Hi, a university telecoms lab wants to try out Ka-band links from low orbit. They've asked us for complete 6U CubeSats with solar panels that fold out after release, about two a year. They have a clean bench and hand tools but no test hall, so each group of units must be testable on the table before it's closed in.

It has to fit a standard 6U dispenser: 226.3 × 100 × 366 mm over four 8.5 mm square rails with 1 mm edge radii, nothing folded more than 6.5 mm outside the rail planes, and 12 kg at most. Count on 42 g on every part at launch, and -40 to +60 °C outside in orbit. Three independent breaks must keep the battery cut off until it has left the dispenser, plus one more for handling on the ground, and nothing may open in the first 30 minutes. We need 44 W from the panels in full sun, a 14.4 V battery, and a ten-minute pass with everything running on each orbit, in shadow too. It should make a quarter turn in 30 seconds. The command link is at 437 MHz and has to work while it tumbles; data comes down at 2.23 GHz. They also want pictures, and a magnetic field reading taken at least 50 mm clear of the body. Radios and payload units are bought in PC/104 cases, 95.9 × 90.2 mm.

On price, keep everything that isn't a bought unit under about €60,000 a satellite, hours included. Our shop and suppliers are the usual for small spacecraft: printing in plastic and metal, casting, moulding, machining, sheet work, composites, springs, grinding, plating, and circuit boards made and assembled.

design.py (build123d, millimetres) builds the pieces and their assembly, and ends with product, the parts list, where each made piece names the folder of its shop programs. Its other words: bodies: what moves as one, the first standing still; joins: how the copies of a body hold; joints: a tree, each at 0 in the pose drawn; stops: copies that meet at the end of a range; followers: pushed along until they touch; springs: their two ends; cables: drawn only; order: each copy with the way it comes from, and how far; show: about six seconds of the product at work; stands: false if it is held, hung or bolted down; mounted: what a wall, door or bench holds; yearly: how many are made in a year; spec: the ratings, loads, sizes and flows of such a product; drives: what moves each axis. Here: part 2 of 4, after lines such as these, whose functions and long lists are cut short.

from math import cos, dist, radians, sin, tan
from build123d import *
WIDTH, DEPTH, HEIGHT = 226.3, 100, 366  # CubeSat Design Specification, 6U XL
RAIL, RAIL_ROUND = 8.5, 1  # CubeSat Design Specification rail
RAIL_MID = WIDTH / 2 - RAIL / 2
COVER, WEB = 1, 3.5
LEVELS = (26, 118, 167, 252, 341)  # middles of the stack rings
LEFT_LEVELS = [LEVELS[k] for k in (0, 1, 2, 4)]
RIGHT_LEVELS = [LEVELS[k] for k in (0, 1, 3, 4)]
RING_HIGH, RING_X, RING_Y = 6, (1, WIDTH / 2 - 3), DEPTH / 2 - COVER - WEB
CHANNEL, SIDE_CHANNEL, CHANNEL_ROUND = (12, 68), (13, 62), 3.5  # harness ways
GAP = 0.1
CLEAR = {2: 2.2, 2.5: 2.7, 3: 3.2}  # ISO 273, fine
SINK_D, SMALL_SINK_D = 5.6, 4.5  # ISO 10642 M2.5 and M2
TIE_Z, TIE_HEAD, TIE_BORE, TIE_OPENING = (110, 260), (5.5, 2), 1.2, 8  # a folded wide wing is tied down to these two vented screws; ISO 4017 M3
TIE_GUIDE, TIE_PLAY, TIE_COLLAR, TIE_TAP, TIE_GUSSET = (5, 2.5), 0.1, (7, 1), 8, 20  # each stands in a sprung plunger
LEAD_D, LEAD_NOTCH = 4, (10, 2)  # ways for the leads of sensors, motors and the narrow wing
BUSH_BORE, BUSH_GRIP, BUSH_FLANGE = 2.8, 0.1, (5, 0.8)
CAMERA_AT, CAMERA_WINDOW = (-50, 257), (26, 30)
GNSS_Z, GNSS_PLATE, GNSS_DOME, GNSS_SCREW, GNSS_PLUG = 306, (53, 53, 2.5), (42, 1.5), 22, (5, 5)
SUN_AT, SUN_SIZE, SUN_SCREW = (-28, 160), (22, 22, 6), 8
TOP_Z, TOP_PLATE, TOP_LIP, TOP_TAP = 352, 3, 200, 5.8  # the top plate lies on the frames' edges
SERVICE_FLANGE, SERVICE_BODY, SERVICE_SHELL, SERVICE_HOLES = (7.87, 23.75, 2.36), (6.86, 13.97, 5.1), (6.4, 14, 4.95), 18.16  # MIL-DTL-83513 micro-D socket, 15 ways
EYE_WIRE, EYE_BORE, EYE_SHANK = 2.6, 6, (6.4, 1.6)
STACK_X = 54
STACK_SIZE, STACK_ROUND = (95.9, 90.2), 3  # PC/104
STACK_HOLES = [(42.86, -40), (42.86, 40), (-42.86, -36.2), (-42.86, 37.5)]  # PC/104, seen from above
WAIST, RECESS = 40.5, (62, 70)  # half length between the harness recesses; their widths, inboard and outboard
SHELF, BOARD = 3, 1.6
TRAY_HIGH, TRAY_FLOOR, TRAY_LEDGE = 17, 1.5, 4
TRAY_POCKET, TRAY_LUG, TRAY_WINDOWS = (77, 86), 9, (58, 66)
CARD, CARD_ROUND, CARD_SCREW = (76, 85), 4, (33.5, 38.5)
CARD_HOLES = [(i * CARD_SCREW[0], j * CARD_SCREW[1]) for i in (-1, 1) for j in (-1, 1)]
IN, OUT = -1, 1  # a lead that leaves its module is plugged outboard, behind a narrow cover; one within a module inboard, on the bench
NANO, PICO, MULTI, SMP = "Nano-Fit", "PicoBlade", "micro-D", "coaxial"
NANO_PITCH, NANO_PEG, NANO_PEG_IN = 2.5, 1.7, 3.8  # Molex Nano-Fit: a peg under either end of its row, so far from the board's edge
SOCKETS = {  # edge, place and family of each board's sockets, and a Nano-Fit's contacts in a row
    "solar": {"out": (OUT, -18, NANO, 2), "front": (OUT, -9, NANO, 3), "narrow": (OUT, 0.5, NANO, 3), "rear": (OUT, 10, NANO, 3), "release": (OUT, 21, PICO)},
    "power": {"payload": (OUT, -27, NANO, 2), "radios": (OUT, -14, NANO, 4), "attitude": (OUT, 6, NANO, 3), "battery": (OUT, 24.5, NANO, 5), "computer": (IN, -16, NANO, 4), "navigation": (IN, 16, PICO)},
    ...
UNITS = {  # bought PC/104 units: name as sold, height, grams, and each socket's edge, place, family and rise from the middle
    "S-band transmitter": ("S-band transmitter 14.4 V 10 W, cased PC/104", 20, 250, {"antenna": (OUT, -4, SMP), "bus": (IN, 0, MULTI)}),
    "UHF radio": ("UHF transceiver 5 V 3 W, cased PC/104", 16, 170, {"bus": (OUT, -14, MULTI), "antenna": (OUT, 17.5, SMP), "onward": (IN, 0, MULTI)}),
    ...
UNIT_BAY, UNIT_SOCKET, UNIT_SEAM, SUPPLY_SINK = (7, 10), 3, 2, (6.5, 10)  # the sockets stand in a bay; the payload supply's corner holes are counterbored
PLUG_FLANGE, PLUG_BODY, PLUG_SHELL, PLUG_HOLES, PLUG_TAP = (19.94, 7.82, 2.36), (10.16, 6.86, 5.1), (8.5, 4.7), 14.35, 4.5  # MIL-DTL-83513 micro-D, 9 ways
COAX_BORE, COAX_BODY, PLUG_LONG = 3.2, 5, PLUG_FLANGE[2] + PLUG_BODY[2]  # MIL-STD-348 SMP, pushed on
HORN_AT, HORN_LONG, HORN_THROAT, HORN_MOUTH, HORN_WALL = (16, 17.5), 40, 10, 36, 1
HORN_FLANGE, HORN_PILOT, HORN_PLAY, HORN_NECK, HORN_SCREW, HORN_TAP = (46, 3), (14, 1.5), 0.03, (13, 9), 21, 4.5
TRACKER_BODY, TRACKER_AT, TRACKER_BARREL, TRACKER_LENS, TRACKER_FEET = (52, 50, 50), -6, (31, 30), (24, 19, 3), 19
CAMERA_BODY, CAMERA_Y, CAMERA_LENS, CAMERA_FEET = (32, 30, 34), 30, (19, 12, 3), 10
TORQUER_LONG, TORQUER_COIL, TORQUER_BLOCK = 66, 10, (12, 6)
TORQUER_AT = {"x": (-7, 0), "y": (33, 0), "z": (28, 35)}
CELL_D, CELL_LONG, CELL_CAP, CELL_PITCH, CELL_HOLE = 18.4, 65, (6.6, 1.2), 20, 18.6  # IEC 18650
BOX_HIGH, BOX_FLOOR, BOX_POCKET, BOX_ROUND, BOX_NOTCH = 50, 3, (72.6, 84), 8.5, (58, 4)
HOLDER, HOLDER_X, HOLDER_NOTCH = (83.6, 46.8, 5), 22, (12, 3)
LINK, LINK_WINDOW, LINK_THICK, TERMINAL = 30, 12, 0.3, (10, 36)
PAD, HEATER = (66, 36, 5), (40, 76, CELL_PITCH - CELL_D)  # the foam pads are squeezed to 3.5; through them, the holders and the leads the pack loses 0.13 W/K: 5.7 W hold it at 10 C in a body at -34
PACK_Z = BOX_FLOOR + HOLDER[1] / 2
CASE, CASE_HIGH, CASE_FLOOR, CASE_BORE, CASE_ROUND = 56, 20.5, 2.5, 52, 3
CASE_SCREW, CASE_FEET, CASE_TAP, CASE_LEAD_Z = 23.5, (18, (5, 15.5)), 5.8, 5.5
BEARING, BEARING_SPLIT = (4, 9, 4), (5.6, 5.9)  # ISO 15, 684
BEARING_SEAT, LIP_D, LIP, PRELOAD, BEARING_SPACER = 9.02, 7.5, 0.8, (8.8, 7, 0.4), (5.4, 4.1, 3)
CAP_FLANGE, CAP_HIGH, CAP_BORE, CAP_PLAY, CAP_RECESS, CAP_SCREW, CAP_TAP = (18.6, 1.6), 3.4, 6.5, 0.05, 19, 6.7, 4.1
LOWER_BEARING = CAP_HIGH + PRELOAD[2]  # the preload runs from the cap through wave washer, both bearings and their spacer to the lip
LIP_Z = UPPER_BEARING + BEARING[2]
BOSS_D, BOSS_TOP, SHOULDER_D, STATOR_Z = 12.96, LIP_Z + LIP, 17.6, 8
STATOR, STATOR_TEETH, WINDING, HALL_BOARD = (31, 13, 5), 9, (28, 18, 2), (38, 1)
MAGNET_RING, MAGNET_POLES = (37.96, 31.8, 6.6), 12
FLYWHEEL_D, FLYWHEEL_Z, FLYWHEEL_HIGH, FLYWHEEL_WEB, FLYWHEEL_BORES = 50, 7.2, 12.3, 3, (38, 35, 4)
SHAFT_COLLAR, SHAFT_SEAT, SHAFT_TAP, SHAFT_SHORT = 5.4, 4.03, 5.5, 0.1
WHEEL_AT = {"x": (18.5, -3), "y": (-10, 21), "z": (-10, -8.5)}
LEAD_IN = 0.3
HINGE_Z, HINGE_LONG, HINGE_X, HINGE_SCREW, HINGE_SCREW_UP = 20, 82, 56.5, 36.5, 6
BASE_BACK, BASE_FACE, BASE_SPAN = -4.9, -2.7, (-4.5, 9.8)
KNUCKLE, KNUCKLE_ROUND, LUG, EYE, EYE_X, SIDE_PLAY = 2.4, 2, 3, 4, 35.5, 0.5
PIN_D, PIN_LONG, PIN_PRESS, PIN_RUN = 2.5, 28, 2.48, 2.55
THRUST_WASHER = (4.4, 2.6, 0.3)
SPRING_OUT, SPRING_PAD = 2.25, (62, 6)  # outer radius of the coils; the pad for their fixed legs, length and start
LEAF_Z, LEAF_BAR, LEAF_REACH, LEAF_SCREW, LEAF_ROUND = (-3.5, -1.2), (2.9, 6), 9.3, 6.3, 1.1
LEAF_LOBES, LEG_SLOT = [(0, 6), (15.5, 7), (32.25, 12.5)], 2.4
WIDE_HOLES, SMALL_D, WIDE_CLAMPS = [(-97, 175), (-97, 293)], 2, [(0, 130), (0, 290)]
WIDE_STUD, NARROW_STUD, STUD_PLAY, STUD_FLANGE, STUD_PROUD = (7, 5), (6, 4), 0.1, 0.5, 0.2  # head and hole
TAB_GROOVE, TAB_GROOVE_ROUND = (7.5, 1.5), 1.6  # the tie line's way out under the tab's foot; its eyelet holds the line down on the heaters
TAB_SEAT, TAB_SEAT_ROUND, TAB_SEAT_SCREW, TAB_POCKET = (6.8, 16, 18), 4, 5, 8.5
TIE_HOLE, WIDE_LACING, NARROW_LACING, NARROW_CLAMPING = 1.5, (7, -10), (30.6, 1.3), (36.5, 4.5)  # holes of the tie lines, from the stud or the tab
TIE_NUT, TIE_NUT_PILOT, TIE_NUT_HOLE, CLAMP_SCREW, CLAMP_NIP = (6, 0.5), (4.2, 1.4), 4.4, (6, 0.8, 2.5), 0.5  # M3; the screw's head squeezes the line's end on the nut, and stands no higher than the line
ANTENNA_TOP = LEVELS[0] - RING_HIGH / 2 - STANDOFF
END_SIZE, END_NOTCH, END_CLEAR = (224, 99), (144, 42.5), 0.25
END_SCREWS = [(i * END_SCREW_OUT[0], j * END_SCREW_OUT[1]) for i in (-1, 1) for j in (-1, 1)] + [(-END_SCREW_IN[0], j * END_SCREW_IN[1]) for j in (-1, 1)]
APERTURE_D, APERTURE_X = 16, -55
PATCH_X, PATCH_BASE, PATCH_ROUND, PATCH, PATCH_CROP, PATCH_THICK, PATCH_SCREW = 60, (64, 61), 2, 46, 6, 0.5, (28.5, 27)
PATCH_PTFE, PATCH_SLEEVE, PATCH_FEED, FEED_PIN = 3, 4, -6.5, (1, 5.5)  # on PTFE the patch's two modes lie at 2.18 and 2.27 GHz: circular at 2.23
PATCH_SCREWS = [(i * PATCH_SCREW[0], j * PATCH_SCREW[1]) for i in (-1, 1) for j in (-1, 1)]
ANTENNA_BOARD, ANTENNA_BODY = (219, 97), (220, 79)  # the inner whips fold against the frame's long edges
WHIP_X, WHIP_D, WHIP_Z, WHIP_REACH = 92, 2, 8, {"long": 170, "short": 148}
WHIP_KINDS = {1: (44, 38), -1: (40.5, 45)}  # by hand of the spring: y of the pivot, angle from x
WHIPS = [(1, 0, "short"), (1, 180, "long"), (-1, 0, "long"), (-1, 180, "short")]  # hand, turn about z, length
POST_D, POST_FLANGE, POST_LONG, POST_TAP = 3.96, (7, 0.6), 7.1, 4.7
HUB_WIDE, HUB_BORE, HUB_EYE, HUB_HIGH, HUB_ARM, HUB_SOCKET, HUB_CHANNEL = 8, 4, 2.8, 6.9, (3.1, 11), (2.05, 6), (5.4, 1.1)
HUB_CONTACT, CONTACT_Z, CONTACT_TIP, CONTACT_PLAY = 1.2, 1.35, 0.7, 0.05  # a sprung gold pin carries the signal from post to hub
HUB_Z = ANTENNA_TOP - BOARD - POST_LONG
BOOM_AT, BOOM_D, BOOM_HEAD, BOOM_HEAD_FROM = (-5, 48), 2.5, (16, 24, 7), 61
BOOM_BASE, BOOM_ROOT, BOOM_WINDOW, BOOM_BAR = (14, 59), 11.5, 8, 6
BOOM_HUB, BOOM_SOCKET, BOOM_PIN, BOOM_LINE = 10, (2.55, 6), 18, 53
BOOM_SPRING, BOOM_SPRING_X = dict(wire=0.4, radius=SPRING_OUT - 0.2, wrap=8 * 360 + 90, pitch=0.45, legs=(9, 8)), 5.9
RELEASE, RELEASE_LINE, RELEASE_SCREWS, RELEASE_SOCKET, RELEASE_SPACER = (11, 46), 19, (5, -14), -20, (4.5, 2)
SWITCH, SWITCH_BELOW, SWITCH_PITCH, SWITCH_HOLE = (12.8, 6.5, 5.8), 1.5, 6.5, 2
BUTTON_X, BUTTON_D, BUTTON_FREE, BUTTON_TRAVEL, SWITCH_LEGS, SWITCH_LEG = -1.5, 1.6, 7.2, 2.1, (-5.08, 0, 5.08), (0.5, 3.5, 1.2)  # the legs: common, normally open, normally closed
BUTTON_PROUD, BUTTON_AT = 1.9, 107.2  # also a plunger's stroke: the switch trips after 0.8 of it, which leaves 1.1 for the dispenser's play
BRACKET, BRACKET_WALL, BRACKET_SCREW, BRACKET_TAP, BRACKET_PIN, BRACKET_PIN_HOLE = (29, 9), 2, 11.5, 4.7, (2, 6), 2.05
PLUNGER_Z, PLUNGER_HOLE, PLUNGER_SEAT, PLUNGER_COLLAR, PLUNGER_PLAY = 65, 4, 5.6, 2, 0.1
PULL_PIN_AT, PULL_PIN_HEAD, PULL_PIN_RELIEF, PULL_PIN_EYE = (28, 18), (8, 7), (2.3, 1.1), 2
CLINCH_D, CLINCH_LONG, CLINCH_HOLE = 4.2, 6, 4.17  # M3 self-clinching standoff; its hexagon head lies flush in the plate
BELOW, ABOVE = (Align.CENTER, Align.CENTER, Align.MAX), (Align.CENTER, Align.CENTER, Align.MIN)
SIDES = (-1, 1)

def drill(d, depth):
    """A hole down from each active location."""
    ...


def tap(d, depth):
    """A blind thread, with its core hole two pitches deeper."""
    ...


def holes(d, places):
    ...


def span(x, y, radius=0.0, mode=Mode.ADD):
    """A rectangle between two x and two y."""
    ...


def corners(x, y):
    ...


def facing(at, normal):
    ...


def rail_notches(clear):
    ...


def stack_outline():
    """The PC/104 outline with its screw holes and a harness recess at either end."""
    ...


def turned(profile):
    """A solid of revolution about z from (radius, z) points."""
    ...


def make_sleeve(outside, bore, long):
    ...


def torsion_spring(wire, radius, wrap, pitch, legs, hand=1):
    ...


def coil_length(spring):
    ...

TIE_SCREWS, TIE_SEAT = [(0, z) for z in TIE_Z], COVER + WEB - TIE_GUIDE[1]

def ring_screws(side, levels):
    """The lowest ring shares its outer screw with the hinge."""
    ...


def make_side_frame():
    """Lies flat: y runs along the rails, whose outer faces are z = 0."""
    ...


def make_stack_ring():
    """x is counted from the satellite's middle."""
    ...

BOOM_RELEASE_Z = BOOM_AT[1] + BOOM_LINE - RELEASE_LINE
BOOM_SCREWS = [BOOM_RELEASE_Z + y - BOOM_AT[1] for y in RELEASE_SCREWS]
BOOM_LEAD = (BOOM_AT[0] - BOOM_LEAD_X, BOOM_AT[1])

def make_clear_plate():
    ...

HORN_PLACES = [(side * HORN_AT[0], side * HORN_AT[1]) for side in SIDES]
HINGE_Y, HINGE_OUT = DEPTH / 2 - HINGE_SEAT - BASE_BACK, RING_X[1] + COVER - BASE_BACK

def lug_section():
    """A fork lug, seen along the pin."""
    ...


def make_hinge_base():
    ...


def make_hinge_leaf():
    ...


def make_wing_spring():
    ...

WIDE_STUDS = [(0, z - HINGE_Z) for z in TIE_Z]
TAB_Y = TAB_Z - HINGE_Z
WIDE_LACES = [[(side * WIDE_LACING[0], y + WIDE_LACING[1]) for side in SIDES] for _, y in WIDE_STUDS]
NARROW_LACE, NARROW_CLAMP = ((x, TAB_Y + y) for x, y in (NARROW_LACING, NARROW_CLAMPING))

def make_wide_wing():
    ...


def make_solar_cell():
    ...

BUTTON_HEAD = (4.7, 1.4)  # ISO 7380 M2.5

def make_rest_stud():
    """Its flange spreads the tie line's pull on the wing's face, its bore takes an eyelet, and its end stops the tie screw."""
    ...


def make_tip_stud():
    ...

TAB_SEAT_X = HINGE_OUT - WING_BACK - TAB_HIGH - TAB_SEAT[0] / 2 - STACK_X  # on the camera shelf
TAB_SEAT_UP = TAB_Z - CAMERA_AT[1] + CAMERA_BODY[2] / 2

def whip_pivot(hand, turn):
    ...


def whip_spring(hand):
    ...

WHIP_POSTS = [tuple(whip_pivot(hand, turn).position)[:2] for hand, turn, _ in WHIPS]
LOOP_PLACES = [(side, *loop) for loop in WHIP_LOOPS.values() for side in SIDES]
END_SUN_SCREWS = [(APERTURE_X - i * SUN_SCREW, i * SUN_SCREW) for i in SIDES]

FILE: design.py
def make_antenna_board():
    with BuildPart() as board:
        with BuildSketch():
            Rectangle(*ANTENNA_BOARD)
            rail_notches(END_CLEAR)
            holes(CLEAR[2.5], END_SCREWS)
            holes(CLEAR[2], WHIP_POSTS + END_SUN_SCREWS)
            holes(LEAD_D, [(APERTURE_X, 0), (PATCH_X, 0)])
            holes(TIE_HOLE, [(x, side * y) for side, x, *pair in LOOP_PLACES for y in pair])
        extrude(amount=BOARD)
    return board.part


FEED_HOLE, SLEEVE_HOLE = FEED_PIN[0] + GAP, PATCH_SLEEVE + 2 * GAP


def patch_layer(thick, screw_hole):
    with BuildPart() as layer:
        with BuildSketch():
            RectangleRounded(*PATCH_BASE, PATCH_ROUND)
            holes(screw_hole, PATCH_SCREWS)
            holes(FEED_HOLE, [(PATCH_FEED, 0)])
        extrude(amount=thick)
    return layer.part


def make_patch_board():
    return patch_layer(BOARD, CLEAR[2.5])


def make_patch_base():
    """The dielectric between patch and ground plane; sleeves keep the screws from crushing it."""
    return patch_layer(PATCH_PTFE, SLEEVE_HOLE)


def make_patch():
    with BuildPart() as patch:
        with BuildSketch() as plan:
            Rectangle(PATCH, PATCH)
            chamfer([v for v in plan.vertices() if v.X * v.Y < 0], PATCH_CROP)
            holes(FEED_HOLE, [(PATCH_FEED, 0)])
        extrude(amount=PATCH_THICK)
    return patch.part


POST_PROFILE = [(0, -POST_FLANGE[1]), (POST_FLANGE[0] / 2, -POST_FLANGE[1]), (POST_FLANGE[0] / 2, 0), (POST_D / 2, 0), (POST_D / 2, POST_LONG - LEAD_IN), (POST_D / 2 - LEAD_IN, POST_LONG), (0, POST_LONG)]


def make_whip_post():
    with BuildPart() as post:
        add(turned(POST_PROFILE))
        with Locations((0, 0, POST_LONG)):
            tap(2, POST_TAP)
    return post.part


def make_whip_hub():
    """The whip points along x; the spring's leg bears on one wall of the channel."""
    half = HUB_WIDE / 2
    with BuildPart() as hub:
        with BuildSketch():
            Circle(half)
            span((0, HUB_ARM[1]), (-half, half))
            Circle(HUB_BORE / 2, mode=Mode.SUBTRACT)
        extrude(amount=HUB_EYE)
        with BuildSketch():
            span(HUB_ARM, (-half, half))
        extrude(amount=HUB_HIGH)
        with Locations((HUB_ARM[1], 0, HUB_HIGH)):
            Box(2 * HUB_ARM[1], *HUB_CHANNEL, align=BELOW, mode=Mode.SUBTRACT)
        with Locations(facing((HUB_ARM[1], 0, WHIP_Z - HUB_Z), (1, 0, 0))):
            drill(*HUB_SOCKET)
        with Locations(facing((HUB_ARM[1], 0, CONTACT_Z), (1, 0, 0))):
            drill(HUB_CONTACT, HUB_ARM[1])
    return hub.part


def make_whip_contact():
    with BuildPart() as contact:
        Cylinder(CONTACT_TIP / 2, CONTACT_TIP, align=ABOVE)
        fillet(contact.edges().group_by(Axis.Z)[0], LEAD_IN)
        with Locations((0, 0, CONTACT_TIP)):
            Cylinder((HUB_CONTACT - CONTACT_PLAY) / 2, HUB_ARM[1] - POST_D / 2 - CONTACT_TIP, align=ABOVE)
    return contact.part


WHIP_FROM = HUB_ARM[1] - HUB_SOCKET[1]


def make_rod(d, long, edge=LEAD_IN):
    with BuildPart() as rod:
        Cylinder(d / 2, long, align=ABOVE)
        chamfer(rod.edges().filter_by(GeomType.CIRCLE), edge)
    return rod.part


def make_long_whip():
    return make_rod(WHIP_D, WHIP_REACH["long"] - WHIP_FROM)


def make_short_whip():
    return make_rod(WHIP_D, WHIP_REACH["short"] - WHIP_FROM)


def make_right_whip_spring():
    return torsion_spring(**whip_spring(1))


def make_left_whip_spring():
    return torsion_spring(**whip_spring(-1))


# ================================================================ magnetometer boom
BOOM_LUGS = [j * (EYE / 2 + SIDE_PLAY + LUG / 2) for j in SIDES]
BOOM_ROD = (BOOM_HUB - BOOM_SOCKET[1], BOOM_HEAD_FROM + BOOM_SOCKET[1])


def make_boom_base():
    half = BOOM_BASE[0] / 2
    bars = sorted([*BOOM_SCREWS, BOOM_BASE[1]])
    with BuildPart() as base:
        with BuildSketch(Plane.XZ.offset(-BASE_BACK)):
            span((-half, half), (BASE_SPAN[0], BOOM_BASE[1]), 1)
            span((0, BOOM_ROOT), BASE_SPAN, 1)
            for low, high in zip(bars, bars[1:]):
                span((-BOOM_WINDOW / 2, BOOM_WINDOW / 2), (low + BOOM_BAR / 2, high - BOOM_BAR / 2), 1.6, Mode.SUBTRACT)
        extrude(amount=BASE_BACK - BASE_FACE)
        with BuildSketch(Plane.XZ.offset(-BASE_FACE)):
            span((BOOM_WINDOW / 2, BOOM_ROOT - 1), (SPRING_PAD[1], BASE_SPAN[1]))
        extrude(amount=BASE_FACE + SPRING_OUT)
        with BuildSketch(Plane.XZ.offset(-BASE_FACE)):  # the folded rod lies on these bars
            for z in BOOM_SCREWS:
                span((-half, half), (z - BOOM_BAR / 2, z + BOOM_BAR / 2))
        extrude(amount=BASE_FACE + BOOM_D / 2)
        for x in BOOM_LUGS:
            extrude(Pos(x, 0, 0) * lug_section(), amount=LUG / 2, both=True)
        with Locations(*[facing((0, 0, z), (0, 1, 0)) for z in BOOM_SCREWS]):
            drill(2, RAIL)
    return base.part


def make_boom_hub():
    with BuildPart() as hub:
        with BuildSketch(Plane.XY.offset(LEAF_Z[0])) as plan:
            span((-EYE / 2, EYE / 2), (BASE_FACE, BOOM_HUB))
            span((0, BOOM_ROOT + 1), (LEAF_BAR[0], BOOM_HUB))
            fillet([v for v in plan.vertices() if abs(v.Y - LEAF_BAR[0]) < GAP], LEAF_ROUND)
        extrude(amount=LEAF_Z[1] - LEAF_Z[0])
        with BuildSketch(Plane.YZ) as side:
            span((-KNUCKLE, BOOM_HUB), (LEAF_Z[1], SPRING_OUT))
            fillet(side.vertices().group_by(Axis.Y)[-1].sort_by(Axis.X)[0], KNUCKLE_ROUND)
        extrude(amount=EYE / 2, both=True)
        with Locations((BOOM_SPRING_X + coil_length(BOOM_SPRING), LEAF_BAR[1], -SPRING_OUT)):
            Box(LEG_SLOT, BOOM_HUB, KNUCKLE, align=ABOVE, mode=Mode.SUBTRACT)
        Cylinder(PIN_RUN / 2, 2 * EYE, rotation=(0, 90, 0), mode=Mode.SUBTRACT)
        with Locations(facing((0, BOOM_HUB, 0), (0, 1, 0))):
            drill(*BOOM_SOCKET)
    return hub.part


def make_boom_rod():
    return make_rod(BOOM_D, BOOM_ROD[1] - BOOM_ROD[0])


def make_boom_spring():
    return torsion_spring(**BOOM_SPRING)


def make_magnetometer():
    with BuildPart() as head:
        with Locations((0, BOOM_HEAD[1] / 2, 0)):
            Box(*BOOM_HEAD)
        chamfer(head.edges().filter_by(Axis.Z), 1.5)
        with Locations(facing((0, 0, 0), (0, -1, 0))):
            drill(*BOOM_SOCKET)
    return head.part


# ================================================================ reaction wheels
CASE_SCREWS = corners(CASE_SCREW, CASE_SCREW)
CASE_FOOT_SCREWS = [(i * CASE_FEET[0], z) for i in SIDES for z in CASE_FEET[1]]
CAP_SCREWS = [(CAP_SCREW * cos(radians(a)), CAP_SCREW * sin(radians(a))) for a in (0, 120, 240)]
CAP_SPIGOT = (BEARING_SEAT - CAP_PLAY) / 2
CAP_OUTSIDE = [(CAP_SPIGOT - LEAD_IN, CAP_HIGH), (CAP_SPIGOT, CAP_HIGH - LEAD_IN), (CAP_SPIGOT, CAP_FLANGE[1]), (CAP_FLANGE[0] / 2, CAP_FLANGE[1]), (CAP_FLANGE[0] / 2, 0)]
WEB_Z, WHEEL_TOP = FLYWHEEL_Z + FLYWHEEL_HIGH - FLYWHEEL_WEB, FLYWHEEL_Z + FLYWHEEL_HIGH
SHAFT_FOOT = LOWER_BEARING + SHAFT_SHORT
SHAFT_PROFILE = [(0, SHAFT_FOOT), (BEARING[0] / 2 - LEAD_IN, SHAFT_FOOT), (BEARING[0] / 2, SHAFT_FOOT + LEAD_IN), (BEARING[0] / 2, LIP_Z), (SHAFT_COLLAR / 2, LIP_Z), (SHAFT_COLLAR / 2, WEB_Z),
                 (SHAFT_SEAT / 2, WEB_Z), (SHAFT_SEAT / 2, WHEEL_TOP - LEAD_IN), (SHAFT_SEAT / 2 - LEAD_IN, WHEEL_TOP), (0, WHEEL_TOP)]
FLYWHEEL_INSIDE = [(FLYWHEEL_BORES[0] / 2 + LEAD_IN, FLYWHEEL_Z), (FLYWHEEL_BORES[0] / 2, FLYWHEEL_Z + LEAD_IN), (FLYWHEEL_BORES[0] / 2, FLYWHEEL_Z + MAGNET_RING[2]),
                   (FLYWHEEL_BORES[1] / 2, FLYWHEEL_Z + MAGNET_RING[2]), (FLYWHEEL_BORES[1] / 2, WEB_Z), (FLYWHEEL_BORES[2] / 2, WEB_Z)]


def make_wheel_housing():
    with BuildPart() as case:
        with BuildSketch():
            RectangleRounded(CASE, CASE, CASE_ROUND)
        extrude(amount=CASE_HIGH)
        with Locations((0, 0, CASE_HIGH)):
            drill(CASE_BORE, CASE_HIGH - CASE_FLOOR)
        Cylinder(SHOULDER_D / 2, STATOR_Z, align=ABOVE)
        Cylinder(BOSS_D / 2, BOSS_TOP, align=ABOVE)
        with Locations(facing((0, 0, 0), (0, 0, -1))):
            drill(CAP_RECESS, CAP_FLANGE[1])
            drill(BEARING_SEAT, LIP_Z)
            drill(LIP_D, BOSS_TOP)
        rims = case.edges().filter_by(GeomType.CIRCLE)
        chamfer([e for e in rims for d, z in ((BOSS_D, BOSS_TOP), (BEARING_SEAT, CAP_FLANGE[1])) if abs(2 * e.radius - d) + abs(e.center().Z - z) < GAP], LEAD_IN)
        with Locations(*[facing((x, y, CAP_FLANGE[1]), (0, 0, -1)) for x, y in CAP_SCREWS]):
            tap(2, CAP_TAP)
        with Locations(*[(x, y, CASE_HIGH) for x, y in CASE_SCREWS], *[facing((x, y, 0), (0, 0, -1)) for x, y in CASE_SCREWS],
                       *[facing((x, -CASE / 2, z), (0, -1, 0)) for x, z in CASE_FOOT_SCREWS]):
            tap(2.5, CASE_TAP)
        with Locations(facing((0, CASE / 2, CASE_LEAD_Z), (0, 1, 0))):
            drill(LEAD_D, CASE - CASE_BORE)
    return case.part


def make_bearing_cap():
    with BuildPart() as cap:
        add(turned([(CAP_BORE / 2, CAP_HIGH), *CAP_OUTSIDE, (CAP_BORE / 2, 0)]))
        with Locations(*[facing((x, y, 0), (0, 0, -1)) for x, y in CAP_SCREWS]):
            drill(CLEAR[2], CAP_FLANGE[1])
            Cone(0, SMALL_SINK_D / 2, SMALL_SINK_D / 2, align=BELOW, mode=Mode.SUBTRACT)
    return cap.part


def make_wheel_lid():
    with BuildPart() as lid:
        with BuildSketch():
            RectangleRounded(CASE, CASE, CASE_ROUND)
            holes(CLEAR[2.5], CASE_SCREWS)
        extrude(amount=COVER)
    return lid.part


def make_flywheel():
    rim = FLYWHEEL_D / 2
    return turned([*FLYWHEEL_INSIDE, (FLYWHEEL_BORES[2] / 2, WHEEL_TOP), (rim, WHEEL_TOP), (rim, FLYWHEEL_Z + LEAD_IN), (rim - LEAD_IN, FLYWHEEL_Z)])


def make_wheel_shaft():
    with BuildPart() as shaft:
        add(turned(SHAFT_PROFILE))
        with Locations(facing((0, 0, SHAFT_FOOT), (0, 0, -1))):
            tap(2, SHAFT_TAP)
    return shaft.part


def make_bearing_spacer():
    return make_sleeve(*BEARING_SPACER)


def make_bearing_outer():
    with BuildPart() as ring:
        add(make_rod(BEARING[1], BEARING[2]))
        Cylinder(BEARING_SPLIT[1] / 2, BEARING[2], align=ABOVE, mode=Mode.SUBTRACT)
    return ring.part


def make_stator():
    with BuildPart() as stator:
        with BuildSketch():
            Circle(STATOR[0] / 2)
            Circle(WINDING[0] / 2, mode=Mode.SUBTRACT)
            with PolarLocations(STATOR[0] / 2, STATOR_TEETH, 180 / STATOR_TEETH):
                Rectangle(4, 1.6, mode=Mode.SUBTRACT)  # slot mouths
            Circle(WINDING[1] / 2)
            with PolarLocations((WINDING[0] + WINDING[1]) / 4, STATOR_TEETH):
                Rectangle((WINDING[0] - WINDING[1]) / 2 + 1, 2.5)  # teeth
            Circle(STATOR[1] / 2, mode=Mode.SUBTRACT)
        extrude(amount=STATOR[2])
    return stator.part


def make_windings():
    with BuildPart() as coils:
        with Locations((0, 0, -WINDING[2])):
            add(make_sleeve(WINDING[0] - 2 * GAP, WINDING[1] + 2 * GAP, STATOR[2] + 2 * WINDING[2]))
        add(make_stator(), mode=Mode.SUBTRACT)
        with PolarLocations((WINDING[0] + WINDING[1]) / 4, STATOR_TEETH, 180 / STATOR_TEETH):
            Box(WINDING[0] / 3, 0.6, STATOR[2] + WINDING[2], align=ABOVE, mode=Mode.SUBTRACT)  # between the coils
    return coils.part


def make_hall_board():
    with BuildPart() as board:
        add(make_sleeve(HALL_BOARD[0], WINDING[1], HALL_BOARD[1]))
        with Locations((0, 0, HALL_BOARD[1])), PolarLocations((MAGNET_RING[0] + MAGNET_RING[1]) / 4, 3, 30, 120):
            Box(2, 3, 0.7, align=ABOVE)  # Hall sensors, under the magnets
    return board.part


def make_magnet_ring():
    with BuildPart() as ring:
        add(make_sleeve(*MAGNET_RING))
        with PolarLocations(MAGNET_RING[1] / 2, MAGNET_POLES):
            Box(3, 0.8, MAGNET_RING[2], align=ABOVE, mode=Mode.SUBTRACT)  # between the magnets
    return ring.part


def make_torquer():
    """Lies along z; it has a thread in its foot, and one in the side of either end block."""
    with BuildPart() as rod:
        Cylinder(TORQUER_COIL / 2, TORQUER_LONG, align=ABOVE)
        with Locations(*[(0, 0, z) for z in TORQUER_ENDS]):
            Box(TORQUER_BLOCK[0], TORQUER_BLOCK[0], TORQUER_BLOCK[1])
        with Locations(facing((0, 0, 0), (0, 0, -1))):
            drill(2.5, CASE_TAP)
        with Locations(*[facing((0, -TORQUER_BLOCK[0] / 2, z), (0, -1, 0)) for z in TORQUER_ENDS]):
            drill(2.5, TORQUER_TAP)
    return rod.part


TORQUER_ENDS, TORQUER_TAP = (TORQUER_BLOCK[1] / 2, TORQUER_LONG - TORQUER_BLOCK[1] / 2), 4
WHEEL_MOUNTS = {
    "x": Plane((*WHEEL_AT["x"], CASE / 2), x_dir=(0, 1, 0), z_dir=(1, 0, 0)).location,
    "y": Plane((*WHEEL_AT["y"], CASE / 2), x_dir=(-1, 0, 0), z_dir=(0, 1, 0)).location,
    "z": Location((*WHEEL_AT["z"], 0), (0, 0, 90)),
}
TORQUER_MOUNTS = {
    "x": Plane((TORQUER_AT["x"][0] - TORQUER_LONG / 2, TORQUER_AT["x"][1], TORQUER_BLOCK[0] / 2), x_dir=(0, 1, 0), z_dir=(1, 0, 0)).location,
    "y": Plane((TORQUER_AT["y"][0], TORQUER_AT["y"][1] - TORQUER_LONG / 2, TORQUER_BLOCK[0] / 2), x_dir=(-1, 0, 0), z_dir=(0, 1, 0)).location,
    "z": Pos(*TORQUER_AT["z"], 0),
}


def point(place, *at):
    return tuple(round(v, 3) for v in (place * Pos(*at)).position)


def way(place, *along):
    return [round(b - a, 4) for a, b in zip(place.position, (place * Pos(*along)).position)]


WHEEL_SHELF_HOLES = ([point(WHEEL_MOUNTS[k], x, -CASE / 2, z)[:2] for k in "xy" for x, z in CASE_FOOT_SCREWS]
                     + [point(WHEEL_MOUNTS["z"], x, y, 0)[:2] for x, y in CASE_SCREWS] + [TORQUER_AT["z"]])
TORQUER_SHELF_HOLES = [point(TORQUER_MOUNTS[k], 0, 0, z)[:2] for k in "xy" for z in TORQUER_ENDS]
TRACKER_SHELF_HOLES = [(TRACKER_AT + x, y) for x, y in corners(TRACKER_FEET, TRACKER_FEET)]
CAMERA_X = -CAMERA_AT[0] - STACK_X
CAMERA_SHELF_HOLES = [(CAMERA_X + x, CAMERA_Y + y) for x, y in corners(CAMERA_FEET, CAMERA_FEET)] + [(TAB_SEAT_X, side * TAB_SEAT_SCREW) for side in SIDES]


# ================================================================ stack pieces
def shelf(screws):
    with BuildPart() as plate:
        with BuildSketch():
            add(stack_outline())
            holes(CLEAR[2.5], screws)
        extrude(amount=SHELF)
    return plate.part


def make_wheel_shelf():
    return shelf(WHEEL_SHELF_HOLES)


def make_torquer_shelf():
    return shelf(TORQUER_SHELF_HOLES)


def make_tracker_shelf():
    return shelf(TRACKER_SHELF_HOLES)


def make_camera_shelf():
    return shelf(CAMERA_SHELF_HOLES)

def make_board_tray():
    """Shields one board; whatever is stacked on it is its lid."""
    with BuildPart() as tray:
        extrude(stack_outline(), amount=TRAY_HIGH)
        with BuildSketch(Plane.XY.offset(TRAY_LEDGE)):
            RectangleRounded(*TRAY_POCKET, CHANNEL_ROUND)
        extrude(amount=TRAY_HIGH, mode=Mode.SUBTRACT)
        with BuildSketch(Plane.XY.offset(TRAY_FLOOR)):
            RectangleRounded(TRAY_POCKET[0], TRAY_POCKET[1] - 2 * TRAY_LUG, CHANNEL_ROUND)
            RectangleRounded(TRAY_POCKET[0] - 2 * TRAY_LUG, TRAY_POCKET[1], CHANNEL_ROUND)
        extrude(amount=TRAY_HIGH, mode=Mode.SUBTRACT)
        with BuildSketch(Plane.XY.offset(TRAY_LEDGE + BOARD)):
            for side, wide in zip(SIDES, TRAY_WINDOWS):
                span((0, side * STACK_SIZE[0]), (-wide / 2, wide / 2))
        extrude(amount=TRAY_HIGH, mode=Mode.SUBTRACT)
        with Locations(*[(x, y, TRAY_LEDGE) for x, y in CARD_HOLES]):
            drill(2.5, TRAY_LEDGE)
    return tray.part


def socket_pegs(name):
    return [(edge * (CARD[0] / 2 - NANO_PEG_IN), y + side * NANO_PITCH * (row[0] - 1) / 2) for edge, y, _, *row in SOCKETS[name].values() if row for side in SIDES]


def card(name):
    with BuildPart() as board:
        with BuildSketch():
            RectangleRounded(*CARD, CARD_ROUND)
            holes(CLEAR[2.5], CARD_HOLES)
            holes(NANO_PEG, socket_pegs(name))
        extrude(amount=BOARD)
    return board.part


def make_solar_board():
    return card("solar")


def make_power_board():
    return card("power")


def make_computer_board():
    return card("computer")


def make_attitude_board():
    return card("attitude")


def make_battery_board():
    return card("battery")


def make_release_board():
    with BuildPart() as board:
        with BuildSketch():
            RectangleRounded(*RELEASE, 1)
            holes(CLEAR[2], [(0, y) for y in RELEASE_SCREWS])
            holes(TIE_HOLE, [(0, RELEASE_LINE)])
        extrude(amount=BOARD)
    return board.part


HORN_SCREWS = [(HORN_SCREW * cos(radians(a)), HORN_SCREW * sin(radians(a))) for a in range(0, 360, 90)]
PORT_SCREWS = [(x + i, y + j) for x, y in HORN_PLACES for i, j in HORN_SCREWS]


PLUG_SCREWS = [(i * PLUG_HOLES / 2, 0) for i in SIDES]


def socket_face(name, which):
    """Where a plug lands on a unit; z points out."""
    edge, y, _, *rise = UNITS[name][3][which]
    return Plane((edge * (WAIST - UNIT_BAY[0] + UNIT_SOCKET), y, UNITS[name][1] / 2 + sum(rise)), x_dir=(0, edge, 0), z_dir=(edge, 0, 0)).location


def make_unit(name):
    """A bought, cased PC/104 unit with its lid seam and keyed sockets. The bay leaves 19.6 to the cover, for a plug and a bend of its lead: 17.3."""
    _, high, _, sockets = UNITS[name]
    with BuildPart() as unit:
        extrude(stack_outline(), amount=high)
        with Locations(*[(0, side * STACK_SIZE[1] / 2, high - UNIT_SEAM) for side in SIDES]):
            Box(STACK_SIZE[0], 0.6, 0.3, mode=Mode.SUBTRACT)
        for edge, _, _, *rise in sockets.values():
            with Locations((edge * WAIST, 0, high / 2 + sum(rise))):
                Box(2 * UNIT_BAY[0], RECESS[edge == OUT], UNIT_BAY[1], mode=Mode.SUBTRACT)
        for which, (_, _, family, *_) in sockets.items():
            face = socket_face(name, which)
            with BuildSketch(Plane(face)):
                Circle(COAX_BODY / 2) if family == SMP else RectangleRounded(*PLUG_FLANGE[:2], 1)
                Circle(COAX_BORE / 2, mode=Mode.SUBTRACT) if family == SMP else Trapezoid(*[size + GAP for size in PLUG_SHELL], 80, mode=Mode.SUBTRACT)
            extrude(amount=-UNIT_SOCKET)
            if family == MULTI:
                with Locations(face), Locations(*PLUG_SCREWS):
                    drill(2, PLUG_TAP)
        if name == "Payload supply":
            with Locations(*[(x, y, high) for x, y in STACK_HOLES]):
                drill(*SUPPLY_SINK)
        if name == "Ka amplifier":
            with Locations(*[(x, y, high) for x, y in HORN_PLACES]):
                drill(HORN_PILOT[0], HORN_PILOT[1] + GAP)
                drill(HORN_THROAT, high / 2)
            with Locations(*[(x, y, high) for x, y in PORT_SCREWS]):
                drill(2, HORN_TAP)
    return unit.part


def make_unit_plug():
    with BuildPart() as plug:
        with BuildSketch():
            RectangleRounded(*PLUG_FLANGE[:2], 1)
            holes(CLEAR[2], PLUG_SCREWS)
        extrude(amount=PLUG_FLANGE[2])
        with BuildSketch():
            RectangleRounded(*PLUG_BODY[:2], 1)
        extrude(amount=PLUG_LONG)
        with BuildSketch():
            Trapezoid(*PLUG_SHELL, 80)
        extrude(amount=2 * GAP - UNIT_SOCKET)
    return plug.part


def make_coax_plug():
    nose = 2 * GAP - UNIT_SOCKET
    return turned([(0, nose), (COAX_BORE / 2 - LEAD_IN, nose), (COAX_BORE / 2, nose + LEAD_IN), (COAX_BORE / 2, 0), (COAX_BODY / 2, 0), (COAX_BODY / 2, PLUG_LONG / 2), (COAX_BORE / 2, PLUG_LONG), (0, PLUG_LONG)])


HORN_RIM, HORN_SPIGOT = HORN_MOUTH / 2 + HORN_WALL, (HORN_PILOT[0] - HORN_PLAY) / 2
HORN_FOOT = [(HORN_SPIGOT - LEAD_IN, -HORN_PILOT[1]), (HORN_SPIGOT, LEAD_IN - HORN_PILOT[1]), (HORN_SPIGOT, 0), (HORN_FLANGE[0] / 2, 0)]
HORN_WAIST = [(HORN_RIM, HORN_LONG), (HORN_RIM, HORN_LONG - HORN_WALL), (HORN_NECK[0] / 2, HORN_NECK[1]), (HORN_NECK[0] / 2, HORN_FLANGE[1]), (HORN_FLANGE[0] / 2, HORN_FLANGE[1])]
HORN_INSIDE = [(HORN_MOUTH / 2, HORN_LONG), (HORN_THROAT / 2, HORN_NECK[1]), (HORN_THROAT / 2, -HORN_PILOT[1])]


def make_horn():
    """One sends and one receives; the flange sits on a waveguide port, centred by its pilot."""
    with BuildPart() as horn:
        add(turned(HORN_FOOT + HORN_WAIST[::-1] + HORN_INSIDE))
        with Locations(*[(x, y, HORN_FLANGE[1]) for x, y in HORN_SCREWS]):
            drill(CLEAR[2], HORN_FLANGE[1])
    return horn.part


def make_star_tracker():
    with BuildPart() as tracker:
        Box(*TRACKER_BODY, align=ABOVE)
        chamfer(tracker.edges().filter_by(Axis.X), 3)
        with BuildSketch(Plane.YZ.offset(TRACKER_BODY[0] / 2)):
            with Locations((0, TRACKER_BODY[2] / 2)):
                Circle(TRACKER_BARREL[0] / 2)
        extrude(amount=TRACKER_BARREL[1])
        with Locations(*[facing((x, y, 0), (0, 0, -1)) for x, y in corners(TRACKER_FEET, TRACKER_FEET)]):
            drill(2.5, CASE_TAP)
    return tracker.part


def make_camera():
    with BuildPart() as camera:
        Box(*CAMERA_BODY, align=ABOVE)
        chamfer(camera.edges().filter_by(Axis.Y), 1)
        with Locations(*[facing((x, y, 0), (0, 0, -1)) for x, y in corners(CAMERA_FEET, CAMERA_FEET)]):
            drill(2.5, CASE_TAP)
    return camera.part


def make_lens_mount(outside, bore, long, ears=False):
    with BuildPart() as mount:
        with BuildSketch():
            Circle(outside / 2)
            if ears:
                SlotOverall(1.45 * outside, 4, rotation=45)
            Circle(bore / 2, mode=Mode.SUBTRACT)
        extrude(amount=long)
    return mount.part


def make_sun_sensor():
    with BuildPart() as sensor:
        Box(*SUN_SIZE, align=ABOVE)
        chamfer(sensor.edges().filter_by(Axis.Z), 1.5)
        with Locations((0, 0, SUN_SIZE[2])):
            Cone(1, 4, 2, align=BELOW, mode=Mode.SUBTRACT)  # pinhole
        with Locations(*[facing((i * SUN_SCREW, i * SUN_SCREW, 0), (0, 0, -1)) for i in SIDES]):
            drill(2, SUN_SIZE[2] - 1)
    return sensor.part


def make_gnss_antenna():
    with BuildPart() as plate:
        with BuildSketch():
            RectangleRounded(*GNSS_PLATE[:2], 5)
            holes(2, corners(GNSS_SCREW, GNSS_SCREW))
        extrude(amount=GNSS_PLATE[2])
        Cylinder(GNSS_PLUG[0] / 2, GNSS_PLUG[1], align=BELOW)
    return plate.part


def make_service_socket():
    with BuildPart() as socket:
        with BuildSketch():
            RectangleRounded(*SERVICE_FLANGE[:2], 1.5)
            holes(CLEAR[2], [(0, j * SERVICE_HOLES / 2) for j in SIDES])
        extrude(amount=SERVICE_FLANGE[2])
        with BuildSketch():
            RectangleRounded(*SERVICE_BODY[:2], 1)
        extrude(amount=-SERVICE_BODY[2])
        with BuildSketch(Plane.XY.offset(SERVICE_FLANGE[2])):
            shell = Trapezoid(SERVICE_SHELL[1], SERVICE_SHELL[0], 80, rotation=90)
            offset(shell, -0.8, mode=Mode.SUBTRACT)
        extrude(amount=SERVICE_SHELL[2])
    return socket.part


# ================================================================ battery
CELL_PLACES = [((k - 1.5) * CELL_PITCH, j * CELL_PITCH / 2) for k in range(4) for j in SIDES]


def make_battery_box():
    with BuildPart() as box:
        extrude(stack_outline(), amount=BOX_HIGH)
        with BuildSketch(Plane.XY.offset(BOX_FLOOR)):
            RectangleRounded(*BOX_POCKET, BOX_ROUND)
        extrude(amount=BOX_HIGH, mode=Mode.SUBTRACT)
        with BuildSketch(Plane.XY.offset(BOX_HIGH)):
            span((-STACK_SIZE[0], 0), (-BOX_NOTCH[0] / 2, BOX_NOTCH[0] / 2))
        extrude(amount=-BOX_NOTCH[1], mode=Mode.SUBTRACT)  # way out for the leads
    return box.part


def make_cell_holder():
    with BuildPart() as holder:
        with BuildSketch():
            RectangleRounded(*HOLDER[:2], 1)
            holes(CELL_HOLE, CELL_PLACES)
            with Locations((0, HOLDER[1] / 2)):
                RectangleRounded(HOLDER_NOTCH[0], 2 * HOLDER_NOTCH[1], 2.2, mode=Mode.SUBTRACT)
        extrude(amount=HOLDER[2] / 2, both=True)
    return holder.part


def make_battery_cell():
    with BuildPart() as cell:
        add(make_rod(CELL_D, CELL_LONG - CELL_CAP[1], 0.45))
        Cylinder(CELL_CAP[0] / 2, CELL_LONG, align=ABOVE)
    return cell.part


def make_cell_link():
    with BuildPart() as link:
        with BuildSketch():
            RectangleRounded(LINK, LINK, 3)
            RectangleRounded(LINK_WINDOW, LINK_WINDOW, 2, mode=Mode.SUBTRACT)
        extrude(amount=LINK_THICK)
    return link.part


def make_cell_terminal():
    with BuildPart() as strap:
        with BuildSketch():
            span((-TERMINAL[0] / 2, TERMINAL[0] / 2), (-LINK / 2, TERMINAL[1] - LINK / 2), 2)
        extrude(amount=LINK_THICK)
    return strap.part


def make_slab(long, wide, thick):
    with BuildPart() as slab:
        with BuildSketch():
            RectangleRounded(long, wide, 2)
        extrude(amount=thick)
    return slab.part


def make_cell_pad():
    return make_slab(*PAD)


# ================================================================ separation switches
SWITCH_TOP = SWITCH[1] - SWITCH_BELOW
SWITCH_IN_BRACKET = Pos(-BUTTON_X, BUTTON_PROUD - BUTTON_FREE, -SWITCH[2] / 2)
BRACKET_PINS = [(i * SWITCH_PITCH / 2 - BUTTON_X, BUTTON_PROUD - BUTTON_FREE) for i in SIDES]
BRACKET_Z = (-SWITCH[2] / 2 - BRACKET_WALL, SWITCH[2] / 2 - GAP)


def make_switch_bracket():
    """y = 0 is its seat, and the y axis the line of the switch's button."""
    with BuildPart() as bracket:
        with BuildSketch(Plane.XY.offset(BRACKET_Z[0])):
            span((-BRACKET[0] / 2, BRACKET[0] / 2), (-BRACKET[1], 0), 0.5)
            holes(BRACKET_PIN_HOLE, BRACKET_PINS)
        extrude(amount=BRACKET_Z[1] - BRACKET_Z[0])
        with Locations((-BUTTON_X, 0, -SWITCH[2] / 2)):
            Box(SWITCH[0] + 4 * GAP, 3 * BRACKET[1], SWITCH[2], align=ABOVE, mode=Mode.SUBTRACT)
        with Locations(*[facing((i * BRACKET_SCREW, 0, 0), (0, 1, 0)) for i in SIDES]):
            drill(CLEAR[2], BRACKET[1])
    return bracket.part


def make_switch_case():
    with BuildPart() as case:
        with BuildSketch() as plan:
            span((-SWITCH[0] / 2, SWITCH[0] / 2), (-SWITCH_BELOW, SWITCH_TOP))
            chamfer(plan.vertices(), 0.4)
            holes(SWITCH_HOLE + 0.05, [(i * SWITCH_PITCH / 2, 0) for i in SIDES])
        extrude(amount=SWITCH[2])
        with Locations(facing((BUTTON_X, SWITCH_TOP, SWITCH[2] / 2), (0, 1, 0))):
            drill(BUTTON_D + GAP, 1.2 + BUTTON_TRAVEL)
        with Locations(*[(x, -SWITCH_BELOW - SWITCH_LEG[1] / 2, SWITCH[2] / 2) for x in SWITCH_LEGS]):
            Box(*SWITCH_LEG)
    return case.part


def make_switch_button():
    with BuildPart() as button:
        with Locations(facing((BUTTON_X, BUTTON_FREE, SWITCH[2] / 2), (0, 1, 0))):
            Cylinder(BUTTON_D / 2, BUTTON_FREE - SWITCH_TOP + 1.2, align=BELOW)
        fillet(button.edges().group_by(Axis.Y)[-1], BUTTON_D / 5)
    return button.part


PLUNGER_STEM = (PLUNGER_HOLE - PLUNGER_PLAY) / 2
PLUNGER_PROFILE = [(0, 0), (PLUNGER_SEAT / 2 - PLUNGER_PLAY, 0), (PLUNGER_SEAT / 2 - PLUNGER_PLAY, PLUNGER_COLLAR), (PLUNGER_STEM, PLUNGER_COLLAR), (PLUNGER_STEM, RAIL - BUTTON_PROUD), (LEAD_IN, RAIL), (0, RAIL)]
PULL_PIN_PROFILE = [(0, -CLINCH_LONG), (1.5 - LEAD_IN, -CLINCH_LONG), (1.5, LEAD_IN - CLINCH_LONG), (1.5, -PULL_PIN_RELIEF[1]), (PULL_PIN_RELIEF[0] / 2, -PULL_PIN_RELIEF[1]), (PULL_PIN_RELIEF[0] / 2, 0),
                    (PULL_PIN_HEAD[0] / 2, 0), (PULL_PIN_HEAD[0] / 2, PULL_PIN_HEAD[1]), (0, PULL_PIN_HEAD[1])]


def make_rail_plunger():
    return turned(PLUNGER_PROFILE)


def make_pull_pin():
    """Screwed out before flight; the cross hole takes its streamer."""
    with BuildPart() as pin:
        add(turned(PULL_PIN_PROFILE))
        with Locations((0, 0, PULL_PIN_HEAD[1] / 2)):
            Cylinder(PULL_PIN_EYE / 2, 2 * PULL_PIN_HEAD[0], rotation=(0, 90, 0), mode=Mode.SUBTRACT)
    return pin.part


# ================================================================ standard parts
HEADS = {  # outline of the head as (radius, z) from the shank, and the key's width
    ("ISO7380", 2.5): ([(1.25, 0), (BUTTON_HEAD[0] / 2, 0), (BUTTON_HEAD[0] / 2, 0.2), (2.15, 0.55), (0.95, BUTTON_HEAD[1]), (0, BUTTON_HEAD[1])], 1.5),
    ("ISO10642", 2.5): ([(1.25, 1.25 - SINK_D / 2), (SINK_D / 2, 0), (0, 0)], 1.5),
    ("ISO10642", 2): ([(1, 1 - SMALL_SINK_D / 2), (SMALL_SINK_D / 2, 0), (0, 0)], 1.3),
    ("ISO7045", 2): ([(1, 0), (2, 0), (2, 0.7), (1.2, 1.6), (0, 1.6)], 1.3),
    ("ISO4762", 2): ([(1, 0), (1.9, 0), (1.9, 1.8), (1.75, 2), (0, 2)], 1.5),
    ("ISO4762", 3): ([(1.5, 0), (2.75, 0), (2.75, 2.7), (2.5, 3), (0, 3)], 2.5),
    ("low head", 3): ([(1.5, 0), (CLAMP_SCREW[0] / 2, 0), (CLAMP_SCREW[0] / 2, CLAMP_SCREW[1]), (0, CLAMP_SCREW[1])], 1.5),
}
SHAFT_WASHER = (5, 2.2, 0.3)  # ISO 7089 M2
TIE_SCREW = 4


def make_screw(standard, d, long):
    head, key = HEADS[standard, d]
    with BuildPart() as screw:
        add(turned([(0, -long), (0.38 * d, -long), (d / 2, 0.12 * d - long), *head]))
        with BuildSketch(Plane.XY.offset(head[-1][1])):
            RegularPolygon(key / 2, 6, major_radius=False)
        extrude(amount=-0.4 * d, mode=Mode.SUBTRACT)
    return screw.part


def make_tie_screw():
    """The tie line is threaded through its vent and knotted behind it, before it is screwed in from outside."""
    with BuildPart() as screw:
        with BuildSketch():
            RegularPolygon(TIE_HEAD[0] / 2, 6, major_radius=False)
        extrude(amount=TIE_HEAD[1])
        Cylinder(1.5, TIE_SCREW, align=BELOW)
        Cylinder(TIE_BORE / 2, 3 * TIE_SCREW, mode=Mode.SUBTRACT)
    return screw.part


def make_pillar(thread, flats, high, stud):
    with BuildPart() as pillar:
        with BuildSketch():
            RegularPolygon(flats / 2, 6, major_radius=False)
        extrude(amount=high)
        Cylinder(thread / 2, high + stud, align=ABOVE)
        Cylinder(thread / 2, min(stud, high - 1), align=ABOVE, mode=Mode.SUBTRACT)
    return pillar.part


def make_lead_bush():
    grip, rim, long = (LEAD_D + BUSH_GRIP) / 2, BUSH_FLANGE[0] / 2, (CASE - CASE_BORE) / 2
    return turned([(BUSH_BORE / 2, -long), (grip, -long), (grip, 0), (rim, 0), (rim, BUSH_FLANGE[1]), (BUSH_BORE / 2, BUSH_FLANGE[1])])


def make_hanging_eye():
    with BuildPart() as eye:
        Cylinder(1.5, EYE_SHANK[0], align=BELOW)
        Cylinder(EYE_WIRE / 2 - GAP, EYE_SHANK[1] + EYE_WIRE / 2, align=ABOVE)
        with Locations((0, 0, EYE_SHANK[1] + EYE_WIRE + EYE_BORE / 2)):
            Torus((EYE_BORE + EYE_WIRE) / 2, EYE_WIRE / 2, rotation=(90, -90, 0))
    return eye.part


# ================================================================ where everything stands
FLIP, ALONG_X, ALONG_Y = Rot(180, 0, 0), Rot(0, 90, 0), Rot(-90, 0, 0)
LEFT, RIGHT = Rot(0, 0, 180), Rot(0, 0, 0)
FRONT_FACE = Location((0, -DEPTH / 2, 0), (90, 0, 0))  # on a face: x across, y up, z outward
REAR_FACE = LEFT * FRONT_FACE
LEFT_FACE, RIGHT_FACE = (Rot(0, 0, turn) * Location((0, -RING_X[1], 0), (90, 0, 0)) for turn in (-90, 90))
WIDE_FACES = (FRONT_FACE, REAR_FACE)

UP, DOWN = 1, -1
MODULE_THREAD, MODULE_SCREW_LENGTHS = 5, (8, *range(20, 80, 5))  # least grip in the ring; ISO 4762
MODULES = {  # each is screwed to one ring, which alone locates it: side, level, way from the ring, and the items in that order
    "wheel": (LEFT, LEVELS[0], UP, ["Wheel shelf"]),
    "attitude": (LEFT, LEVELS[1], UP, ["attitude", "Torquer shelf"]),
    "battery": (LEFT, LEVELS[2], UP, ["Battery box", "battery", "Camera shelf"]),
    "modem": (LEFT, LEVELS[4], DOWN, ["Modem", "Payload computer"]),
    "radio": (RIGHT, LEVELS[0], UP, ["solar", "S-band transmitter", "UHF radio", "Payload supply"]),
    "computer": (RIGHT, LEVELS[1], UP, ["Navigation receiver", "power", "computer", "Tracker shelf"]),
    "Ka": (RIGHT, LEVELS[3], UP, ["Ka converter", "Ka amplifier"]),
}


def stack_up():
    """The place of every item, and the length and the places of each module's four screws."""
    places, screws = {}, {}
    for name, (column, level, up, items) in MODULES.items():
        ring, pile = column * Pos(STACK_X, 0, level + up * RING_HIGH / 2), 0
        for item in items:
            high = UNITS[item][1] if item in UNITS else TRAY_HIGH if item in SOCKETS else BOX_HIGH if item == "Battery box" else SHELF
            places[item] = ring * Pos(0, 0, min(up * pile, up * (pile + high)))
            pile += high
        pile -= SUPPLY_SINK[1] * (items[-1] == "Payload supply")
        long = next(sold for sold in MODULE_SCREW_LENGTHS if sold >= pile + MODULE_THREAD)
        screws[name] = long, [ring * Location((x, y, up * pile), (90 - 90 * up, 0, 0)) for x, y in STACK_HOLES]
    return places, screws


AT, MODULE_SCREWS = stack_up()
RINGS = [LEFT * Pos(0, 0, z) for z in LEFT_LEVELS] + [RIGHT * Pos(0, 0, z) for z in RIGHT_LEVELS]
RING_SCREWS = [[face * Pos(x, z, -COVER) for side, levels in zip(SIDES, pair) for x, z in ring_screws(side, levels)]
               for face, pair in zip(WIDE_FACES, ((LEFT_LEVELS, RIGHT_LEVELS), (RIGHT_LEVELS, LEFT_LEVELS)))]
ON_SHELF = Pos(0, 0, SHELF)
WHEELS = [AT["Wheel shelf"] * ON_SHELF * WHEEL_MOUNTS[k] for k in "xyz"]
TORQUERS = [AT["Wheel shelf" if k == "z" else "Torquer shelf"] * ON_SHELF * TORQUER_MOUNTS[k] for k in "xyz"]
TRACKER = AT["Tracker shelf"] * ON_SHELF * Pos(TRACKER_AT, 0, 0)
TRACKER_EYE = TRACKER * Pos(TRACKER_BODY[0] / 2 + TRACKER_BARREL[1], 0, TRACKER_BODY[2] / 2) * ALONG_X
CAMERA = AT["Camera shelf"] * ON_SHELF * Pos(CAMERA_X, CAMERA_Y, 0)
CAMERA_EYE = CAMERA * Pos(0, CAMERA_BODY[1] / 2, CAMERA_BODY[2] / 2) * ALONG_Y
PACK = AT["Battery box"] * Plane((0, 0, PACK_Z), x_dir=(0, 1, 0), z_dir=(1, 0, 0)).location  # z along the cells
PACK_ENDS = {1: PACK * Pos(0, 0, CELL_LONG / 2), -1: PACK * Rot(0, 180, 0) * Pos(0, 0, CELL_LONG / 2)}
CELLS = [PACK * Pos(x, y, 0) * Rot(180 * (k // 2 % 2), 0, 0) * Pos(0, 0, -CELL_LONG / 2) for k, (x, y) in enumerate(CELL_PLACES)]
WINGS = [Location((0, -HINGE_Y, HINGE_Z), (0, 0, 180)), Pos(0, HINGE_Y, HINGE_Z), Location((-HINGE_OUT, 0, HINGE_Z), (0, 0, 90))]
HINGES = [wing * Pos(side * HINGE_X, 0, 0) for wing in WINGS[:2] for side in SIDES] + [WINGS[2]]
INNER_PINS = [(h, -side) for h, side in enumerate(2 * SIDES)]  # hinge and end
OUTER_PINS = [(h, end) for h in range(len(HINGES)) for end in SIDES if (h, end) not in INNER_PINS]
PINS = {(h, end): HINGES[h] * Location((end * HINGE_LONG / 2, 0, 0), (0, -90 * end, 0)) for h, end in OUTER_PINS + INNER_PINS}
WIDE_EYELETS = [at for stud, pair in zip(WIDE_STUDS, WIDE_LACES) for at in ((*stud, -STUD_FLANGE), *[(*hole, 0) for hole in pair])]
EYELETS = [WIDE_EYELETS, WIDE_EYELETS, [(*NARROW_LACE, 0), (0, TAB_Y, BOARD + TAB_GROOVE[1])]]  # from each wing's face
CLAMPS = [wing * Pos(x, y, LEAF_Z[1]) * FLIP for wing, places in zip(WINGS, (WIDE_CLAMPS, WIDE_CLAMPS, [NARROW_CLAMP])) for x, y in places]
COIL_ON_PIN = Plane((0, 0, 0), x_dir=(0, -1, 0), z_dir=(1, 0, 0)).location
BOOM = Location((HINGE_OUT, *BOOM_AT), (0, 0, -90))
PIVOTS = [whip_pivot(hand, turn) for hand, turn, _ in WHIPS]
HUBS = [pivot * Location((0, 0, HUB_Z), (0, 0, 90 - hand * (90 - WHIP_KINDS[hand][1]))) for pivot, (hand, _, _) in zip(PIVOTS, WHIPS)]
BOOM_RELEASE = RIGHT_FACE * Pos(BOOM_AT[0], BOOM_RELEASE_Z, 0) * Rot(0, 180, 0)
SEAT = AT["Camera shelf"] * ON_SHELF * Pos(TAB_SEAT_X, 0, 0)
TIES = [*(face * Pos(x, z, -TIE_SEAT) for face in WIDE_FACES for x, z in TIE_SCREWS), SEAT * Pos(TIE_GUIDE[1] - TAB_SEAT[0] / 2, 0, TAB_SEAT_UP) * ALONG_X]
UNIT_PLUGS, COAX_PLUGS = ({(name, which): AT[name] * socket_face(name, which) for name, unit in UNITS.items() for which, socket in unit[3].items() if socket[2] == family} for family in (MULTI, SMP))
PORTS = AT["Ka amplifier"] * Pos(0, 0, UNITS["Ka amplifier"][1])
RELEASE_TOP = RELEASE_SPACER[1] + BOARD
RAIL_SEATS = [(FRONT_FACE, -1), (REAR_FACE, 1), (REAR_FACE, -1)]
PLUNGERS = [face * Pos(side * RAIL_MID, PLUNGER_Z, BUTTON_PROUD - RAIL) for face, side in RAIL_SEATS]
BRACKETS = [*(face * Plane((side * BUTTON_AT, PLUNGER_Z, -RAIL), x_dir=(0, side, 0), z_dir=(side, 0, 0)).location for face, side in RAIL_SEATS),
            Plane((*PULL_PIN_AT, TOP_Z), x_dir=(0, 1, 0), z_dir=(1, 0, 0)).location]
SWITCHES = [bracket * SWITCH_IN_BRACKET for bracket in BRACKETS]
SUN_SENSORS = [Pos(APERTURE_X, 0, ANTENNA_TOP - BOARD) * FLIP, RIGHT_FACE * Pos(*SUN_AT, COVER)]
BUSHES = [*(wheel * Pos(0, CASE / 2, CASE_LEAD_Z) * ALONG_Y for wheel in WHEELS), RIGHT_FACE * Pos(*BOOM_LEAD, 0) * FLIP]
GNSS = LEFT_FACE * Pos(0, GNSS_Z, COVER)

if __name__ == "__main__":
    side_frame, stack_ring, clear_plate, board_tray, horn = make_side_frame(), make_stack_ring(), make_clear_plate(), make_board_tray(), make_horn()
    wide_wing, solar_cell, rest_stud, tip_stud = make_wide_wing(), make_solar_cell(), make_rest_stud(), make_tip_stud()
    hinge_base, hinge_leaf, wing_spring, hinge_pin, thrust_washer = make_hinge_base(), make_hinge_leaf(), make_wing_spring(), make_rod(PIN_D, PIN_LONG), make_sleeve(*THRUST_WASHER)
    whip_post, whip_hub, whips = make_whip_post(), make_whip_hub(), {"long": make_long_whip(), "short": make_short_whip()}
    right_spring, left_spring = make_right_whip_spring(), make_left_whip_spring()
    wheel_housing, wheel_lid, flywheel, wheel_shaft, bearing_spacer = make_wheel_housing(), make_wheel_lid(), make_flywheel(), make_wheel_shaft(), make_bearing_spacer()
    bearing_inner, bearing_outer, wave_washer = make_sleeve(BEARING_SPLIT[0], BEARING[0], BEARING[2]), make_bearing_outer(), make_sleeve(*PRELOAD)
    stator, windings, hall_board, magnet_ring, torquer = make_stator(), make_windings(), make_hall_board(), make_magnet_ring(), make_torquer()
    cell, cell_holder, cell_link, cell_terminal, cell_pad = make_battery_cell(), make_cell_holder(), make_cell_link(), make_cell_terminal(), make_cell_pad()
    bracket, switch_case, switch_button, switch_pin, plunger = make_switch_bracket(), make_switch_case(), make_switch_button(), make_rod(*BRACKET_PIN, 0.2), make_rail_plunger()
    release_spacer, sun_sensor, bearing_cap = make_sleeve(RELEASE_SPACER[0], CLEAR[2], RELEASE_SPACER[1]), make_sun_sensor(), make_bearing_cap()
